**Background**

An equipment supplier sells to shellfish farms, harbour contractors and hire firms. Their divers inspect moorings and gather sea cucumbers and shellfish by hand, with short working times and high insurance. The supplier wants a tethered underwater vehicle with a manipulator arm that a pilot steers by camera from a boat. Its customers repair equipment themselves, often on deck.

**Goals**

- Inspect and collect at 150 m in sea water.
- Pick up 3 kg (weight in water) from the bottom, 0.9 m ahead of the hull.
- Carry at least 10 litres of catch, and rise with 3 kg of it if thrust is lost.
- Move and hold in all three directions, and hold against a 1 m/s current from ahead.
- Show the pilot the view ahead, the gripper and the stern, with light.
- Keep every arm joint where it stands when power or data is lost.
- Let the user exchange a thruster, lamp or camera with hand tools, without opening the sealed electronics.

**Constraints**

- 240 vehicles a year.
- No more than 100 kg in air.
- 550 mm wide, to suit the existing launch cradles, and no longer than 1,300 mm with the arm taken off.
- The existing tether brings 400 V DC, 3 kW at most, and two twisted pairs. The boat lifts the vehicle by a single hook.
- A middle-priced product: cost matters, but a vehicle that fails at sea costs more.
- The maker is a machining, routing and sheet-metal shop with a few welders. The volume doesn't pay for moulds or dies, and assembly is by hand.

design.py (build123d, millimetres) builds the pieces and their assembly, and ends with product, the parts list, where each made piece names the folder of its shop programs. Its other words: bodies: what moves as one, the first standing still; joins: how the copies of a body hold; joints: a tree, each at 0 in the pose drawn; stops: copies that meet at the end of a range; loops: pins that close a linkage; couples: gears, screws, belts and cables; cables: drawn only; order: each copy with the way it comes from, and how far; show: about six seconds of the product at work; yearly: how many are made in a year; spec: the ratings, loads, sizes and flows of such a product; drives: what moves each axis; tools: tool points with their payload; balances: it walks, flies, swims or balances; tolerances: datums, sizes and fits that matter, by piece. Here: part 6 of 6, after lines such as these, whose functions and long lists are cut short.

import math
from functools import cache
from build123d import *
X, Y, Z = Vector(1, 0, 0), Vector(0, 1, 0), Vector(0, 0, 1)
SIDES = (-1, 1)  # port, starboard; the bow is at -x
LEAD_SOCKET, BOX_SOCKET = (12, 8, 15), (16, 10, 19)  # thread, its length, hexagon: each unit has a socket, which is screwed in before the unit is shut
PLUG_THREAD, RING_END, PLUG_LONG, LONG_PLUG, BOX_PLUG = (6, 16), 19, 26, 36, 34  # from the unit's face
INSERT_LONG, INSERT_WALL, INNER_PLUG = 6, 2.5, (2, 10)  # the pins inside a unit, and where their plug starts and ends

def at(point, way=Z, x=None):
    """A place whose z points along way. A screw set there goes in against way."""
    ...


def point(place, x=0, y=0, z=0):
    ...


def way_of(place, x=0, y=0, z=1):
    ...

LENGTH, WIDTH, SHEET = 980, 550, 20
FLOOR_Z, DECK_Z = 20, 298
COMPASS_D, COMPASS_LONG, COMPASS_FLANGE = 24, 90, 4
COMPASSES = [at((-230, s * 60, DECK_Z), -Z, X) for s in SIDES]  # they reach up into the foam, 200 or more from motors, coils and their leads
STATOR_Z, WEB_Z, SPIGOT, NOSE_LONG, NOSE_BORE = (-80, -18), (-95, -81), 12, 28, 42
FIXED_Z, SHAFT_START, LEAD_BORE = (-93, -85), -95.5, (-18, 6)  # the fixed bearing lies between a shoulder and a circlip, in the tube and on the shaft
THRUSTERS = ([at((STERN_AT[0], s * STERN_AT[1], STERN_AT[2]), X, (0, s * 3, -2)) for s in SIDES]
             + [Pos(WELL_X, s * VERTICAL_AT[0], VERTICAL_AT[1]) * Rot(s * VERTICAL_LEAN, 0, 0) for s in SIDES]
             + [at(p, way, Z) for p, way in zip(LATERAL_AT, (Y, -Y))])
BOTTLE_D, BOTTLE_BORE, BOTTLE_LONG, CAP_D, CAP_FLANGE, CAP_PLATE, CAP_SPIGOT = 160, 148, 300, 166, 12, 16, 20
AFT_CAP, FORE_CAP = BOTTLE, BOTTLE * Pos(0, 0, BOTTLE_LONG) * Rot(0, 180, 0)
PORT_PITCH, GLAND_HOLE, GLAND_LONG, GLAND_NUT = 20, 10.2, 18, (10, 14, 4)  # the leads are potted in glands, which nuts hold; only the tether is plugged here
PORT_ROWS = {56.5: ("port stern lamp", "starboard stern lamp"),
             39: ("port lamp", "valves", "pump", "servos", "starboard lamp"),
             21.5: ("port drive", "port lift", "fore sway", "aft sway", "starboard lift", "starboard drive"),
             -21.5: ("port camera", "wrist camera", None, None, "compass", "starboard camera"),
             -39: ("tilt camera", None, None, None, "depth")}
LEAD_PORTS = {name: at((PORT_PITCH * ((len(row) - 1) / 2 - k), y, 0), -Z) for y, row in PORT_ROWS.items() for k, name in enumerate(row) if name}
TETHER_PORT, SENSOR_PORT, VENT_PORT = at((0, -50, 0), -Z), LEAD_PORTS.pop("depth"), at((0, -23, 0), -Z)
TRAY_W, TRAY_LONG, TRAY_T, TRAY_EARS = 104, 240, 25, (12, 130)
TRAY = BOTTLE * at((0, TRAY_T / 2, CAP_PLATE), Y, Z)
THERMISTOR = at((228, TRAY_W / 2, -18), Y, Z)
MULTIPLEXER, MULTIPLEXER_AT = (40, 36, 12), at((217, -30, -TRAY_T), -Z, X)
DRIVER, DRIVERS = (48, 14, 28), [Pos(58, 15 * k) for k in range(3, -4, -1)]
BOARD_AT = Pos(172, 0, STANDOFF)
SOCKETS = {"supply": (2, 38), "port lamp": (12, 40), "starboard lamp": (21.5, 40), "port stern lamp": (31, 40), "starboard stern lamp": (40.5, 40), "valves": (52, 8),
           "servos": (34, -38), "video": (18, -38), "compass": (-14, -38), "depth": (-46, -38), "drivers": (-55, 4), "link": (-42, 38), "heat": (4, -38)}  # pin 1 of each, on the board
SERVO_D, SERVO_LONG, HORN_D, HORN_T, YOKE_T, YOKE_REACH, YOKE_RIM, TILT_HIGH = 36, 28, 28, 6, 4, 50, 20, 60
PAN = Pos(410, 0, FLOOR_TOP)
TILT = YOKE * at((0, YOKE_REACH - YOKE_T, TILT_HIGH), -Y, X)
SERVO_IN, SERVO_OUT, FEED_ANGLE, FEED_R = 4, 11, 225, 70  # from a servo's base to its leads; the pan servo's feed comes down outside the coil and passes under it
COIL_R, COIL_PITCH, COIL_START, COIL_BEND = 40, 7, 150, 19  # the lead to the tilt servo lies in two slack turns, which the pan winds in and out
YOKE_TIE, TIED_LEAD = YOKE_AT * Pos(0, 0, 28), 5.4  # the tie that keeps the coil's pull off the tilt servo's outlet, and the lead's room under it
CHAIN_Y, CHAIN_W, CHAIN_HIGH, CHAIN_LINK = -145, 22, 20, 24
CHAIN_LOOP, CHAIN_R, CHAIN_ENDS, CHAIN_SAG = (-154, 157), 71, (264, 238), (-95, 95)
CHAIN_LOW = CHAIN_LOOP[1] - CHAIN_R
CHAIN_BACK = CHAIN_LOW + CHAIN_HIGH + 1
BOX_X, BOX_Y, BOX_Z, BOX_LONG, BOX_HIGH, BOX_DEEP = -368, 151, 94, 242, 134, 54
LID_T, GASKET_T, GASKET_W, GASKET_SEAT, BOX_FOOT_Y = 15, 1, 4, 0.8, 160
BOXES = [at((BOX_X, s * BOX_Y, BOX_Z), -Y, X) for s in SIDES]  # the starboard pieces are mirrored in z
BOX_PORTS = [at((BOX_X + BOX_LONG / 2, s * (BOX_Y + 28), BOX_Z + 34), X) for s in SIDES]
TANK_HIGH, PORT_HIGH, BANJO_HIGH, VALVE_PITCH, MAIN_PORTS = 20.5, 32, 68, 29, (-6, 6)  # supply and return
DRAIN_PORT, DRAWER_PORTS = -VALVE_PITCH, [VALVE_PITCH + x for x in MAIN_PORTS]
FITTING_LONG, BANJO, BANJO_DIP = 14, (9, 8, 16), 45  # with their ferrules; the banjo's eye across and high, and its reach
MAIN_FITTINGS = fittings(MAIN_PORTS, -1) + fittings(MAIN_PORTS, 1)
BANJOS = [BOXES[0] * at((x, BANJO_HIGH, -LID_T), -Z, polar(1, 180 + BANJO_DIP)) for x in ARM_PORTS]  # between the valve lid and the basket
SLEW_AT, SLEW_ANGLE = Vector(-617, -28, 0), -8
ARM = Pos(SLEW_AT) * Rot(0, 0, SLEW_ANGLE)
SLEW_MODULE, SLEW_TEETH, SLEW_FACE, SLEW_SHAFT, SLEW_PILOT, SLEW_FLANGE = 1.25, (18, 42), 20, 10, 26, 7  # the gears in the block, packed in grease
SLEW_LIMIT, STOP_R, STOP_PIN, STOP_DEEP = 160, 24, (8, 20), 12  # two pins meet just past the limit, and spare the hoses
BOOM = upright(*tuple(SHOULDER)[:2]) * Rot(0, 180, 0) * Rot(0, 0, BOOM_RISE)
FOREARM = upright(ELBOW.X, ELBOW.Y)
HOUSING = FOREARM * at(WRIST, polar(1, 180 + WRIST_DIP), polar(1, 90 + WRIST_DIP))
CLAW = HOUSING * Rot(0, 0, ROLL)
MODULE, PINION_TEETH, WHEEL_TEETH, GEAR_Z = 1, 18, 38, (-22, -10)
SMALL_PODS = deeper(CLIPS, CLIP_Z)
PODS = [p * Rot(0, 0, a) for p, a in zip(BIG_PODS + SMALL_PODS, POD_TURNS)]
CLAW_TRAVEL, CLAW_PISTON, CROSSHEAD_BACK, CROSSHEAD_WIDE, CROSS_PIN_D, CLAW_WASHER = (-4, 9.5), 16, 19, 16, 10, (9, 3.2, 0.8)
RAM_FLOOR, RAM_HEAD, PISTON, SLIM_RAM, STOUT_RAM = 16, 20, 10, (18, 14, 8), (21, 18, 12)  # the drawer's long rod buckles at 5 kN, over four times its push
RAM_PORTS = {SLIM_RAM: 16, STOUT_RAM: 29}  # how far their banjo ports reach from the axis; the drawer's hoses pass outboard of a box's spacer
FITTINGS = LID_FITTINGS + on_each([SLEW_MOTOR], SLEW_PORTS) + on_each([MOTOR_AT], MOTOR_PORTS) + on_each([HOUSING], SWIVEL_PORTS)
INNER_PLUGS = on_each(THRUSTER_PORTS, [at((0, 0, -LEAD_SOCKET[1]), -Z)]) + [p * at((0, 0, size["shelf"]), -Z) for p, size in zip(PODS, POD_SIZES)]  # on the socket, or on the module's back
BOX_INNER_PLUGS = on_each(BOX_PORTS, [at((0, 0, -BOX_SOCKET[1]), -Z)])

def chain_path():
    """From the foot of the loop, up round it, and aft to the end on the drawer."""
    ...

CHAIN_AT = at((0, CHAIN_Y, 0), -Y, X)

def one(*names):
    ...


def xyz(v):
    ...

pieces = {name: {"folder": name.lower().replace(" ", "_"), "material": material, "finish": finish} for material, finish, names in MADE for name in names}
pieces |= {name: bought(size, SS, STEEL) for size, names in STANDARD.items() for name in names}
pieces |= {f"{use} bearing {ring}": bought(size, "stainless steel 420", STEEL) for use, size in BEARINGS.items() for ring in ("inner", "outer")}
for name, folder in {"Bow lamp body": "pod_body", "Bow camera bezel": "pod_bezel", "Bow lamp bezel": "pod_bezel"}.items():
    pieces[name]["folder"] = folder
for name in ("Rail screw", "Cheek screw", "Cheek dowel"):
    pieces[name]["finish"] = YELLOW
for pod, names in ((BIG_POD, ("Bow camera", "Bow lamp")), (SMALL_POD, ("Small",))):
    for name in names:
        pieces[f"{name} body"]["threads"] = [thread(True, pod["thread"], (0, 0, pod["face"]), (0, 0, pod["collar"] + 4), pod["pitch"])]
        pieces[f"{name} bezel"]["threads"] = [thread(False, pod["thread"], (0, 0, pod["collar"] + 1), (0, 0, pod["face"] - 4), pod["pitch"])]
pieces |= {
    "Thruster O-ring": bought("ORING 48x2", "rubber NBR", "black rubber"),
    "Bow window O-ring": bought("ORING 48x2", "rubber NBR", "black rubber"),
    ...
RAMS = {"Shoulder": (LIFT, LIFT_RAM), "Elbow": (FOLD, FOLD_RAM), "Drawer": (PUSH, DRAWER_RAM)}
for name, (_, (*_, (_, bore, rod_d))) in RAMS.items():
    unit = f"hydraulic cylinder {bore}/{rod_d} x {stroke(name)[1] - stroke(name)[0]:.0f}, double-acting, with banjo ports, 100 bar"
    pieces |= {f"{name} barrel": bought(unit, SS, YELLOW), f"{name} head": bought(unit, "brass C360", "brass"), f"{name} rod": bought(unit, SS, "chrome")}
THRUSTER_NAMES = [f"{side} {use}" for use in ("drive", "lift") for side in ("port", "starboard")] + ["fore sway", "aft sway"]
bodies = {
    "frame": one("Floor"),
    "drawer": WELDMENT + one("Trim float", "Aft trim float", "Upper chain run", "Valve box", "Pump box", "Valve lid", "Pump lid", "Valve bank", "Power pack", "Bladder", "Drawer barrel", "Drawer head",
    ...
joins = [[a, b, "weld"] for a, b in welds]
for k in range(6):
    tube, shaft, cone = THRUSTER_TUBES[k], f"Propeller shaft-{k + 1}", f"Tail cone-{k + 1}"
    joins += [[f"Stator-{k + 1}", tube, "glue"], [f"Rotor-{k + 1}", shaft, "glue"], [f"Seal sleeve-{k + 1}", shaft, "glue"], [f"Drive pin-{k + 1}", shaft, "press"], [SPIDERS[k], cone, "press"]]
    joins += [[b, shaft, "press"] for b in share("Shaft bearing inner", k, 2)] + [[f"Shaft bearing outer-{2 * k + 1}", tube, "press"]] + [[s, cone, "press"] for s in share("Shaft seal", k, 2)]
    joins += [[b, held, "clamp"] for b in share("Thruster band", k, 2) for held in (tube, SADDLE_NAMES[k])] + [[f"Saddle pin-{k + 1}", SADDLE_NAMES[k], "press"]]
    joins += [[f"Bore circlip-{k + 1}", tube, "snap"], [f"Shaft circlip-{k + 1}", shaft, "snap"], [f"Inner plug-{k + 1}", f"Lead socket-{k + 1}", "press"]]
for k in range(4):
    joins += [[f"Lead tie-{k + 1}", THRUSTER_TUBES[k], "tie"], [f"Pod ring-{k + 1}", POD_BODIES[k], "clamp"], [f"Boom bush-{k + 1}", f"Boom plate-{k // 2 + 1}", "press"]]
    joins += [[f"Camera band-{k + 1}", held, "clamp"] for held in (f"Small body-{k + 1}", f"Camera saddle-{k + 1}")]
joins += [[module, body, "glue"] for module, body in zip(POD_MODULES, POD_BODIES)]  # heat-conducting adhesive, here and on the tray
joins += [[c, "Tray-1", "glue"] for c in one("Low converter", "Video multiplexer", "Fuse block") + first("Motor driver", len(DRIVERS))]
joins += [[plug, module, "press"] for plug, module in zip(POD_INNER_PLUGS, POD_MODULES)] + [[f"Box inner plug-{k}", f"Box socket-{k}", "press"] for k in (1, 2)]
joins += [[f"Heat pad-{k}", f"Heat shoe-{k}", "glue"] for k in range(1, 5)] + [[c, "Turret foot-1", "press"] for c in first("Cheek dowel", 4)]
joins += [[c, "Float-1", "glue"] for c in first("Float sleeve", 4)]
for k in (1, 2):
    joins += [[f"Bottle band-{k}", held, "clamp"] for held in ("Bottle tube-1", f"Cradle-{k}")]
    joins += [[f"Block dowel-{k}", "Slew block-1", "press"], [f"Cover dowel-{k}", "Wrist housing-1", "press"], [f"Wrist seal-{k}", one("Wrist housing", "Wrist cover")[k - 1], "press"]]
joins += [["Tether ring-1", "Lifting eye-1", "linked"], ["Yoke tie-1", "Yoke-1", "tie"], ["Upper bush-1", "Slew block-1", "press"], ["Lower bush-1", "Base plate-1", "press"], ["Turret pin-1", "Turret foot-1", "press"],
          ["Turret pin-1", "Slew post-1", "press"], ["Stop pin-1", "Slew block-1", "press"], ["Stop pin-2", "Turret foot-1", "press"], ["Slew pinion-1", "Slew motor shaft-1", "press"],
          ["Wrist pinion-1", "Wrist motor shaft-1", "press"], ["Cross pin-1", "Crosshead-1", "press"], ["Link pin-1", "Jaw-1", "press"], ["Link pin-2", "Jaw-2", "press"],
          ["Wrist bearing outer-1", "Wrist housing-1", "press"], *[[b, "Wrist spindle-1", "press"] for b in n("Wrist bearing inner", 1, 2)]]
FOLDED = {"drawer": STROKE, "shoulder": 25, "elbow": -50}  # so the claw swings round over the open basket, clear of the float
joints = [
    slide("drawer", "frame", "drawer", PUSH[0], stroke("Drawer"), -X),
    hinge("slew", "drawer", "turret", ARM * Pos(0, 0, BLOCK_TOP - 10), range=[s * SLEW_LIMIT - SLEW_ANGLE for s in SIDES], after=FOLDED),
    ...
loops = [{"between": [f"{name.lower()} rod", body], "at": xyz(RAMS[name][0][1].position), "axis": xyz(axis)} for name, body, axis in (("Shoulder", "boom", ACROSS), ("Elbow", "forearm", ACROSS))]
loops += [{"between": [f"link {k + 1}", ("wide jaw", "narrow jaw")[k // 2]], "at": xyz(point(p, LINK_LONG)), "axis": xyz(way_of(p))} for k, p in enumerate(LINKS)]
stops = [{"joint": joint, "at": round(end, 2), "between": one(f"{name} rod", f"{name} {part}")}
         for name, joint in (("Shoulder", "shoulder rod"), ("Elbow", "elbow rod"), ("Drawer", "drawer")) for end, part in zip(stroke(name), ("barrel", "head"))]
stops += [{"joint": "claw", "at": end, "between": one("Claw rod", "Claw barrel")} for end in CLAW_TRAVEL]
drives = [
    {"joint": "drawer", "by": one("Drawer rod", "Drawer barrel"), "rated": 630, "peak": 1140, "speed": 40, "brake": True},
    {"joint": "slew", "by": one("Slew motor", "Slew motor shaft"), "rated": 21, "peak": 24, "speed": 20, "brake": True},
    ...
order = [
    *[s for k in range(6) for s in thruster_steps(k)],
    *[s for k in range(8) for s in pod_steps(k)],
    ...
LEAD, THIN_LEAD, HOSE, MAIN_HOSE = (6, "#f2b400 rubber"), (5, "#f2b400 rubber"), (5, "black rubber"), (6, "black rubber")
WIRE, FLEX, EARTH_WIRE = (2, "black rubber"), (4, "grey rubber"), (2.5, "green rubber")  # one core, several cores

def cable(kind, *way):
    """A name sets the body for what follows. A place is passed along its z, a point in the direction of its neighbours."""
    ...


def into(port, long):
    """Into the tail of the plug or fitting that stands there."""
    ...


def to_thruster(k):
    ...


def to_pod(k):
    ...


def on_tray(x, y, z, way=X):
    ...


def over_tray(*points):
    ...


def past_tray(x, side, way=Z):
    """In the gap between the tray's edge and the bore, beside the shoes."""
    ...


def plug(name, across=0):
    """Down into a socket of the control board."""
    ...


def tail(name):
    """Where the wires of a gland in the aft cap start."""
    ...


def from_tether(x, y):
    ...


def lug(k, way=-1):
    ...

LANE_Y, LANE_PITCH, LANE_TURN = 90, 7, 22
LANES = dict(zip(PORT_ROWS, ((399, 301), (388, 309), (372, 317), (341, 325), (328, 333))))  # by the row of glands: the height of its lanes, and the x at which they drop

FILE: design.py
def from_bottle(name):
    """From its gland, round to a lane beside the bottle, forward, and down through the deck."""
    row, names = next((y, names) for y, names in PORT_ROWS.items() if name in names)
    start = AFT_CAP * LEAD_PORTS[name] * Pos(0, 0, GLAND_LONG)
    (x, y, z), (high, drop), k = start.position, LANES[row], names.index(name)
    side, k = (-1 if 2 * k < len(names) else 1), min(k, len(names) - 1 - k)
    lane, turn = side * (LANE_Y + LANE_PITCH * k), high - 26
    return ["frame", start, at((x + LANE_TURN + LANE_PITCH * k, (y + lane) / 2, (z + high) / 2), (0, lane - y, high - z)), at((x, lane, high), -X),
            at((drop + 26, lane, high), -X), at((drop, lane, turn), -Z), at((drop, lane, DECK_Z - 2), -Z)]


def mirrored(side, *points):
    return [(x, side * y, z) for x, y, z in points]


def along_deck(side, out):
    """Outboard ahead of the stern saddle, round the spreader's ends, and forward along the plate."""
    return mirrored(side, (280, 96 + out, 262), (205, 118 + out, 272), (160, 190, 282 + out / 2), (100, 236 + out, 292), (-140, 238 + out, 293))


def to_stator(k):
    """From the inner plug, through the web."""
    return ["drawer" if THRUSTER_NAMES[k] == "fore sway" else "frame", point(INNER_PLUGS[k], z=INNER_PLUG[1]), *[THRUSTERS[k] * Pos(LEAD_BORE[0], 0, z) for z in (WEB_Z[0], STATOR_Z[0])]]


def to_module(k):
    return [{4: "forearm", 5: "tilt head"}.get(k, "frame"), PODS[k] * Pos(0, 0, LEAD_SOCKET[1]), into(INNER_PLUGS[len(THRUSTERS) + k], INNER_PLUG[1])]


def to_pan_servo():
    """Down outside the coil, and in along the floor."""
    side = PAN * Rot(0, 0, FEED_ANGLE) * Pos(0, 0, SERVO_IN)
    return [side * at((FEED_R, 0, COIL_BEND), -Z), *[side * at((r, 0, 0), -X) for r in (FEED_R - COIL_BEND, SERVO_D / 2)]]


def to_tilt_servo():
    """Out of the pan servo, twice round it under the yoke, and up the yoke through the tie."""
    start = PAN * Rot(0, 0, COIL_START) * Pos(0, 0, SERVO_OUT)
    out = [start * at((SERVO_D / 2 + x, -y, 0), way) for x, y, way in ((0, 0, X), (COIL_R / 2, COIL_R / 2, -Y), (0, COIL_R, -X))]
    *coil, last = [start * Rot(0, 0, -a) * at((COIL_R, 0, COIL_PITCH * a / 360), -Y) for a in range(90, 720, 95)]
    rise = [YOKE_TIE * at((COIL_BEND, YOKE_T + TIED_LEAD, -COIL_BEND), -X), YOKE_TIE * Pos(0, YOKE_T + TIED_LEAD / 2)]
    return ["frame", *out, *coil, "pan head", last, *rise, TILT * at((0, -SERVO_D / 2, SERVO_IN), Y)]


def in_chain(dy, dz):
    """Down behind the aft sway thruster's jet, through the energy chain, and forward again along the drawer's runner."""
    path, y = chain_path(), CHAIN_Y + dy
    upper = [at(point(CHAIN_AT, *tuple(path @ t + dz * (path % t).cross(Z))[:2], -dy), way_of(CHAIN_AT, *tuple(path % t)[:2], 0)) for t in (0.08, 0.16, 0.24, 0.32, 0.42, 0.52, 0.65, 0.8, 1)]
    return [(338 - dz, -98 + dy, 220), (348 - dz, -108 + dy, 150), (338 - dz, y + 8, 102), at((CHAIN_ENDS[0] + 36, y, CHAIN_LOW + dz), -X), at((CHAIN_LOOP[0] + 8, y, CHAIN_LOW + dz), -X),
            "drawer", *upper, at((CHAIN_ENDS[1] + 22 - dz, y - 6, CHAIN_BACK + 22), Z), at((CHAIN_ENDS[1], -164 + dy, CHAIN_BACK + 44 - dz), -X), (180, -165 + dy, 108 + dz), (120, -165 + dy, 80 + dz)]


BIGHT, BIGHT_R, HOSE_PITCH, HOSE_BEND = Vector(-527, 40, 185), 72, 5.5, 21
LID_LANE = -BOX_Y + LID_T + BANJO[1] / 2
BOOM_SLACK, HEAD_SLACK, FOOT_SLACK = (-2, 272), (-10, 266), (-6, 336)  # x and z in the turret at which the boom's lines, and the shoulder cylinder's two hoses, run level


def across_of(k):
    """The hoses lie side by side as a ribbon: upright along the valve lid and round the bight, and flat in the arm."""
    return HOSE_PITCH * (5.5 - k)


def from_banjo(k):
    """Down to its lane, forward between the lid and the basket, and round the basket's corner post."""
    start, z = BANJOS[k] * at((BANJO[2], 0, BANJO[1] / 2), X), BIGHT.Z - BIGHT_R + across_of(k)
    knee = point(start, z=(start.position.Z - z - HOSE_BEND * (1 - math.cos(math.radians(BANJO_DIP)))) / math.sin(math.radians(BANJO_DIP)))
    level = [at((x, LID_LANE, z), -X) for x in (knee.X - HOSE_BEND * math.sin(math.radians(BANJO_DIP)), -484)]
    corner = [at((-495, LID_LANE - 2, z), (-2.6, -1, 0)), at((BIGHT.X + HOSE_BEND, LID_LANE - 4, z), -X), at((BIGHT.X, LID_LANE - 4 + HOSE_BEND, z), Y)]
    return ["drawer", start, *([at(knee, way_of(start)), *level] if k else []), *corner]


def round_the_bight(across, lift=0):
    bight = [at(BIGHT - lift * X + (BIGHT_R - across) * Y.rotate(Axis.X, a), Z.rotate(Axis.X, a)) for a in (-90, 0, 90)]
    return [*bight, "turret", ARM * at((52, across, 282 + lift), (-4, 0, 1))]


def in_turret(across, x, z):
    """The slack bow: forward between the cheeks, and up behind the shoulder's cylinder."""
    return [ARM * at((x, across, z), -X), "shoulder barrel", ARM * at((x - HOSE_BEND, across, z + HOSE_BEND), Z)]


def in_boom(across):
    """Between its pins and spacers, beside the cylinders, and on into the forearm."""
    boom = [BOOM * at((u, w, across), (1, slope, 0)) for u, w, slope in ((130, -4, 0.1), (180, 3, 0.2), (206, 8, 0), (370, 4, 0))]
    return ["boom", *boom, "forearm", FOREARM * at((-42, -16, -across), -X)]


def to_turret(k, slack=BOOM_SLACK):
    return from_banjo(k) + round_the_bight(across_of(k)) + (in_turret(across_of(k), *slack) if slack else [])


def athwart(fitting, bend):
    """Down from a lid, and across under the basket."""
    x, y, z = point(fitting, z=FITTING_LONG)
    return ["drawer", fitting * Pos(0, 0, FITTING_LONG), at((x, y + bend, z - bend), Y)]


def to_pump_lid(fitting, bend):
    x, y, z = point(fitting, z=FITTING_LONG)
    return [at((x, y - bend, z - bend), Y), into(fitting, FITTING_LONG)]


def ram_banjo(name, end, way=1):
    """A hose meets a cylinder's port from the side, running along the barrel."""
    (barrel, _), (body, _, size) = RAMS[name]
    return barrel * at((RAM_PORTS[size] - 3, 0, (RAM_FLOOR + 3, body - RAM_HEAD + 5)[end] - 3 * way), way * Z)


TILT_SLACK = [at((326, -62, 262), (-1, 2, 0)), at((288, -6, 254), Y), at((314, 22, 248), (4, 0, -1)), at((346, 2, 202), (0, -1, -2))]  # a bight under the bottle, which pan and tilt draw out
DRIVEN = ("port drive", "port lift", "fore sway", "pump", "aft sway", "starboard lift", "starboard drive")
CAMERAS = {"port camera": 47, "wrist camera": 42, "tilt camera": -42, "starboard camera": -47}  # where each passes the converter
PORT_AND_STARBOARD = list(zip(range(2), SIDES, ("port", "starboard")))
cables = [
    # In the bottle: supply and earth
    *[cable((3, colour), *from_tether(x, 0), AFT_CAP * TETHER_PORT * at((x, 0, -CAP_PLATE - 40), -Z)) for x, colour in ((-4, "red rubber"), (4, "black rubber"))],
    cable(EARTH_WIRE, *from_tether(0, -4), *over_tray((22, 5, -62), (24, 15, -47)), on_tray(11, 20, -44, -X), lug(0)),
    cable(EARTH_WIRE, "frame", lug(0, 1), on_tray(11, 20, -44), *over_tray((24, 40, -46)), on_tray(24, 55, -36, Z), lug(1)),
    *[cable((6, colour), "frame", on_tray(156, s * 36, -42, (-1, 2 * s, 0)), past_tray(132, s), on_tray(106, s * 50, 13, (-3, -s, 0))) for s, colour in zip(SIDES, ("red rubber", "black rubber"))],
    *[cable(FLEX, "frame", *[TRAY * d * at((x, 0, 12), -X) for x in (30, 24)]) for d in DRIVERS],
    cable(FLEX, "frame", on_tray(106, 46, 4), *over_tray((150, 54, 5)), on_tray(190, 61, 7), past_tray(207, 1, -Z), on_tray(207, 50, -32, (0, -2, -1))),
    cable(FLEX, "frame", on_tray(216, 50, -32, (0, 2, 1)), past_tray(215, 1), *over_tray((204, 58, 14), (187, 47, 31)), plug("supply")),
    # In the bottle: drives and lamps
    *[cable(FLEX, *tail(name), TRAY * d * at((-DRIVER[0] / 2, 0, 14), X)) for name, d in zip(DRIVEN, DRIVERS)],
    *[cable(WIRE, "frame", TRAY * d * Pos(16, 0, DRIVER[2]), point(TRAY, 98, d.position.Y / 2, 40), plug("drivers", -2.5 * k)) for k, d in enumerate(DRIVERS)],
    *[cable(FLEX, *tail(name), *over_tray((34, y, z), (120, y / 1.2, z + 8), (BOARD_AT.position.X + SOCKETS[name][0] - 16, 0.8 * SOCKETS[name][1], 38)), plug(name))
      for name, y, z in (("port lamp", 38, 36), ("valves", 20, 36), ("servos", -20, 36), ("starboard lamp", -36, 36), ("port stern lamp", 10, 46), ("starboard stern lamp", -10, 46))],
    # In the bottle: sensors, the link and the video
    cable(FLEX, "frame", AFT_CAP * SENSOR_PORT * at((0, 0, -14), -Z), *over_tray((24, -48, -44)), past_tray(44, -1, (1, 0, 3)), *over_tray((70, -62, 12), (112, -46, 31)), plug("depth")),
    cable(FLEX, *tail("compass"), *over_tray((32, -50, -34)), past_tray(53, -1, (1, 0, 3)), *over_tray((74, -62, 10), (138, -48, 32)), plug("compass")),
    cable(FLEX, *from_tether(0, 4), *over_tray((22, 14, -54), (34, 44, -42)), past_tray(52, 1, (1, 0, 3)), *over_tray((78, 62, 12), (116, 46, 31)), plug("link")),
    cable(WIRE, "frame", TRAY * THERMISTOR * at((14, 0, 2), X), *over_tray((226, 54, 14), (212, 30, 30), (184, -18, 34)), plug("heat")),
    *[cable(FLEX, *tail(name), on_tray(44, y, -54), on_tray(186, y, -54), *over_tray((204 + 6 * k, (y - 30) / 2, -58)), on_tray(214 + 6 * k, -18 - 8 * k, -TRAY_T - MULTIPLEXER[2], Z)) for k, (name, y) in enumerate(CAMERAS.items())],
    cable(FLEX, "frame", on_tray(222, -48, -32, (0, -2, 1)), past_tray(216, -1), *over_tray((210, -58, 16), (198, -46, 31)), plug("video")),
    cable(FLEX, *from_tether(0, 0), *over_tray((22, -14, -60)), on_tray(50, -42, -44), on_tray(197, -42, -31)),
    # In the units
    *[cable(FLEX, *to_stator(k)) for k in range(len(THRUSTERS))],
    *[cable(WIRE, *to_module(k)) for k in range(len(PODS))],
    *[cable(FLEX, "drawer", *[p * Pos(0, 0, INNER_PLUG[1] + d) for d in (0, gap)]) for p, gap in zip(BOX_INNER_PLUGS, (4, 1))],
    # Thrusters
    *[cable(LEAD, *from_bottle(f"{name} drive"), *mirrored(s, (280, 96, 256), (170, 114, 246)), at((74, s * 130, 237), -X), at((50, s * 140, 214), -Z), to_thruster(k)) for k, s, name in PORT_AND_STARBOARD],
    cable(LEAD, *from_bottle("port lift"), (280, -100, 244), (240, -108, 200), (228, -124, 154), (196, -180, 128), (130, -198, 140), to_thruster(2)),
    cable(LEAD, *from_bottle("starboard lift"), (304, 130, 250), (280, 190, 228), (190, 206, 204), (110, 200, 168), to_thruster(3)),
    cable(LEAD, *from_bottle("aft sway"), (312, 140, 248), (296, 200, 222), (270, 232, 176), (252, 240, 138), to_thruster(5)),
    # Cameras, lamps, servos and compasses
    *[cable(THIN_LEAD, *from_bottle(f"{name} camera"), *along_deck(s, 12), *mirrored(s, (-270, 250, 293), (-318, 240, 285), (-336, 214, 304), (-316, 212, 344)), to_pod(k)) for k, s, name in PORT_AND_STARBOARD],
    *[cable(THIN_LEAD, *from_bottle(f"{name} lamp"), *along_deck(s, 6), *mirrored(s, (-260, 244, 290), (-300, 238, 278)), to_pod(k + 2)) for k, s, name in PORT_AND_STARBOARD],
    *[cable(THIN_LEAD, *from_bottle(f"{name} stern lamp"), *mirrored(s, (304, 60, 244)), to_pod(k + 6)) for k, s, name in PORT_AND_STARBOARD],
    cable(THIN_LEAD, *from_bottle("tilt camera"), *TILT_SLACK, "tilt head", point(SMALL_PODS[1], 0, 0, -52) + 24 * Z, to_pod(5)),
    cable(THIN_LEAD, *from_bottle("servos"), (316, 70, 226), (330, -10, 190), (358, -50, 140), *to_pan_servo()),
    cable(THIN_LEAD, *to_tilt_servo()),
    cable(THIN_LEAD, *from_bottle("compass"), *along_deck(1, 0), (-210, 190, 290), COMPASSES[1] * at((0, -COMPASS_D / 2, 9), Y)),
    cable(THIN_LEAD, "frame", *[c * at((0, s * COMPASS_D / 2, 9), Y) for c, s in zip(COMPASSES[::-1], SIDES[::-1])]),
    # Through the energy chain
    cable(LEAD, *from_bottle("valves"), *in_chain(-3.5, -3.5), (-130, -168, 80), into(BOX_PORTS[0], BOX_PLUG)),
    cable(LEAD, *from_bottle("pump"), *in_chain(3.5, -3.5), (-120, -162, 77), (-150, -140, 60), (-150, 136, 60), (-158, 161, 76), (-180, 176, 112), into(BOX_PORTS[1], BOX_PLUG)),
    cable(LEAD, *from_bottle("fore sway"), *in_chain(3.5, 3.5), (-90, -163, 82), (-116, -152, 64), (-124, -120, 62), (-126, -110, 96), at((-150, -116, 152), (-1, 0, 1)), to_thruster(4)),
    cable(THIN_LEAD, *from_bottle("wrist camera"), *in_chain(-3.5, 3.5), (-230, -171, 76), (-440, -171, 76), (-474, -170, 86), (-512, -152, 104), at((BIGHT.X - HOSE_PITCH, -110, BIGHT.Z - BIGHT_R), Y),
          *round_the_bight(0, HOSE_PITCH), *in_turret(across_of(3), *[c + HOSE_PITCH for c in BOOM_SLACK]),
          "boom", *[point(BOOM, u, w, across_of(3)) for u, w in ((130, -10), (182, -8), (204, -6), (226, -2), (370, 10))],
          "forearm", *[point(FOREARM, x, z, -4) for x, z in ((-40, -10), (-80, -5), (-122, 4), (-162, 0))], to_pod(4)),
    # Oil
    *[cable(HOSE, *from_banjo(j), at((BIGHT.X - 2, -46, BIGHT.Z - BIGHT_R + across_of(j)), Y), into(FITTINGS[5 - j], FITTING_LONG)) for j in (0, 1)],
    *[cable(HOSE, *to_turret(2 + j), *in_boom(across_of(2 + j)), HOUSING * at((-2, 12 - 19 * j, -166), (0, -0.4 * j, 1)), into(FITTINGS[9 - j], FITTING_LONG)) for j in (0, 1)],
    *[cable(HOSE, *to_turret(4 + j), *in_boom(-s * across_of(4))[:4], "elbow barrel", ram_banjo("Elbow", j)) for j, s in enumerate(SIDES)],
    cable(HOSE, *to_turret(6, None), "shoulder barrel", ARM * at((FOOT_SLACK[0], across_of(6), FOOT_SLACK[1]), -X), ram_banjo("Shoulder", 0, -1)),
    cable(HOSE, *to_turret(7, HEAD_SLACK), ram_banjo("Shoulder", 1)),
    *[cable(HOSE, *to_turret(8 + j), *in_boom(across_of(8 + j)), FOREARM * at((-96, -19, -across_of(8 + j) / 1.5), (-3, -1, 0)), into(FITTINGS[7 - j], FITTING_LONG)) for j in (0, 1)],
    *[cable(MAIN_HOSE, *athwart(MAIN_FITTINGS[j], 30), *to_pump_lid(MAIN_FITTINGS[2 + j], 30)) for j in (0, 1)],
    cable(HOSE, *athwart(FITTINGS[2], HOSE_BEND), *to_pump_lid(FITTINGS[3], HOSE_BEND)),

    *[cable(HOSE, *athwart(FITTINGS[j], HOSE_BEND), at((FITTINGS[j].position.X, 128, 59), Y), at((-292, 170, 81 - 7.5 * j), X), *[at((-220, 170, 73.5), X)][:j], ram_banjo("Drawer", j)) for j in (0, 1)],
]


flows = [{"of": "oil", "bar": 60, "in": xyz(point(face, x, y, s * 2)), "out": xyz(out), "bore": bore} for face, s, x, y, out, bore in (
    (BOXES[1], -1, MAIN_PORTS[0], PORT_HIGH, point(MAIN_FITTINGS[2], z=6), 2.5), (BOXES[0], 1, MAIN_PORTS[0], PORT_HIGH, point(MAIN_FITTINGS[0], z=6), 2.5),
    (BOXES[0], 1, DRAWER_PORTS[0], PORT_HIGH, point(FITTINGS[0], z=6), 2))]

REACHING = {"drawer": 0, "slew": -25, "shoulder": -40, "elbow": 5, "wrist": 70, "pan": 90, "tilt": 40}
LIFTED = {**REACHING, **FOLDED, "slew": 0, "wrist": -20, "pan": 0}
OVER_BASKET = {**LIFTED, "slew": SLEW_LIMIT - SLEW_ANGLE, "pan": -90, "tilt": -30}


def spun(degrees):
    return dict.fromkeys(THRUSTER_NAMES, degrees)


product = {
    "name": "Inspection ROV with manipulator arm",
    "yearly": 240,
    "pieces": pieces,
    "bodies": bodies,
    "joins": joins,
    "joints": joints,
    "loops": loops,
    "stops": stops,
    "couples": [{"follows": "slew motor", "drive": "slew", "ratio": -SLEW_TEETH[1] / SLEW_TEETH[0], "between": one("Slew pinion", "Slew wheel")},
                {"follows": "wrist motor", "drive": "wrist", "ratio": -WHEEL_TEETH / PINION_TEETH, "between": one("Wrist pinion", "Wrist spindle")}],
    "drives": drives,
    "tools": [{"on": "Claw frame-1", "at": xyz(point(CLAW, z=221)), "payload_kg": 3}],
    "balances": True,
    "tolerances": {"together": [["Turret foot", "Cheek"], ["Turret foot", "Starboard cheek"]]},  # the three are marked, and stay a set
    "cables": cables,
    "order": order,
    "show": [
        {"move": {**pose, "claw": claw, **spun(360 * (k + 1))}, "seconds": seconds}
        for k, (pose, claw, seconds) in enumerate([(REACHING, CLAW_TRAVEL[0], 1.2), (REACHING, CLAW_TRAVEL[1], 0.5), (LIFTED, CLAW_TRAVEL[1], 1.2), (OVER_BASKET, CLAW_TRAVEL[1], 1.3),
                                                   (OVER_BASKET, 0, 0.5), (LIFTED, 0, 1.1), (dict.fromkeys(LIFTED, 0), 0, 1)])
    ],
    "spec": {"grams": 100000, "size": [None, WIDTH, None], "volts": 400, "watts": 3000, "ip": 68, "flows": flows},
}
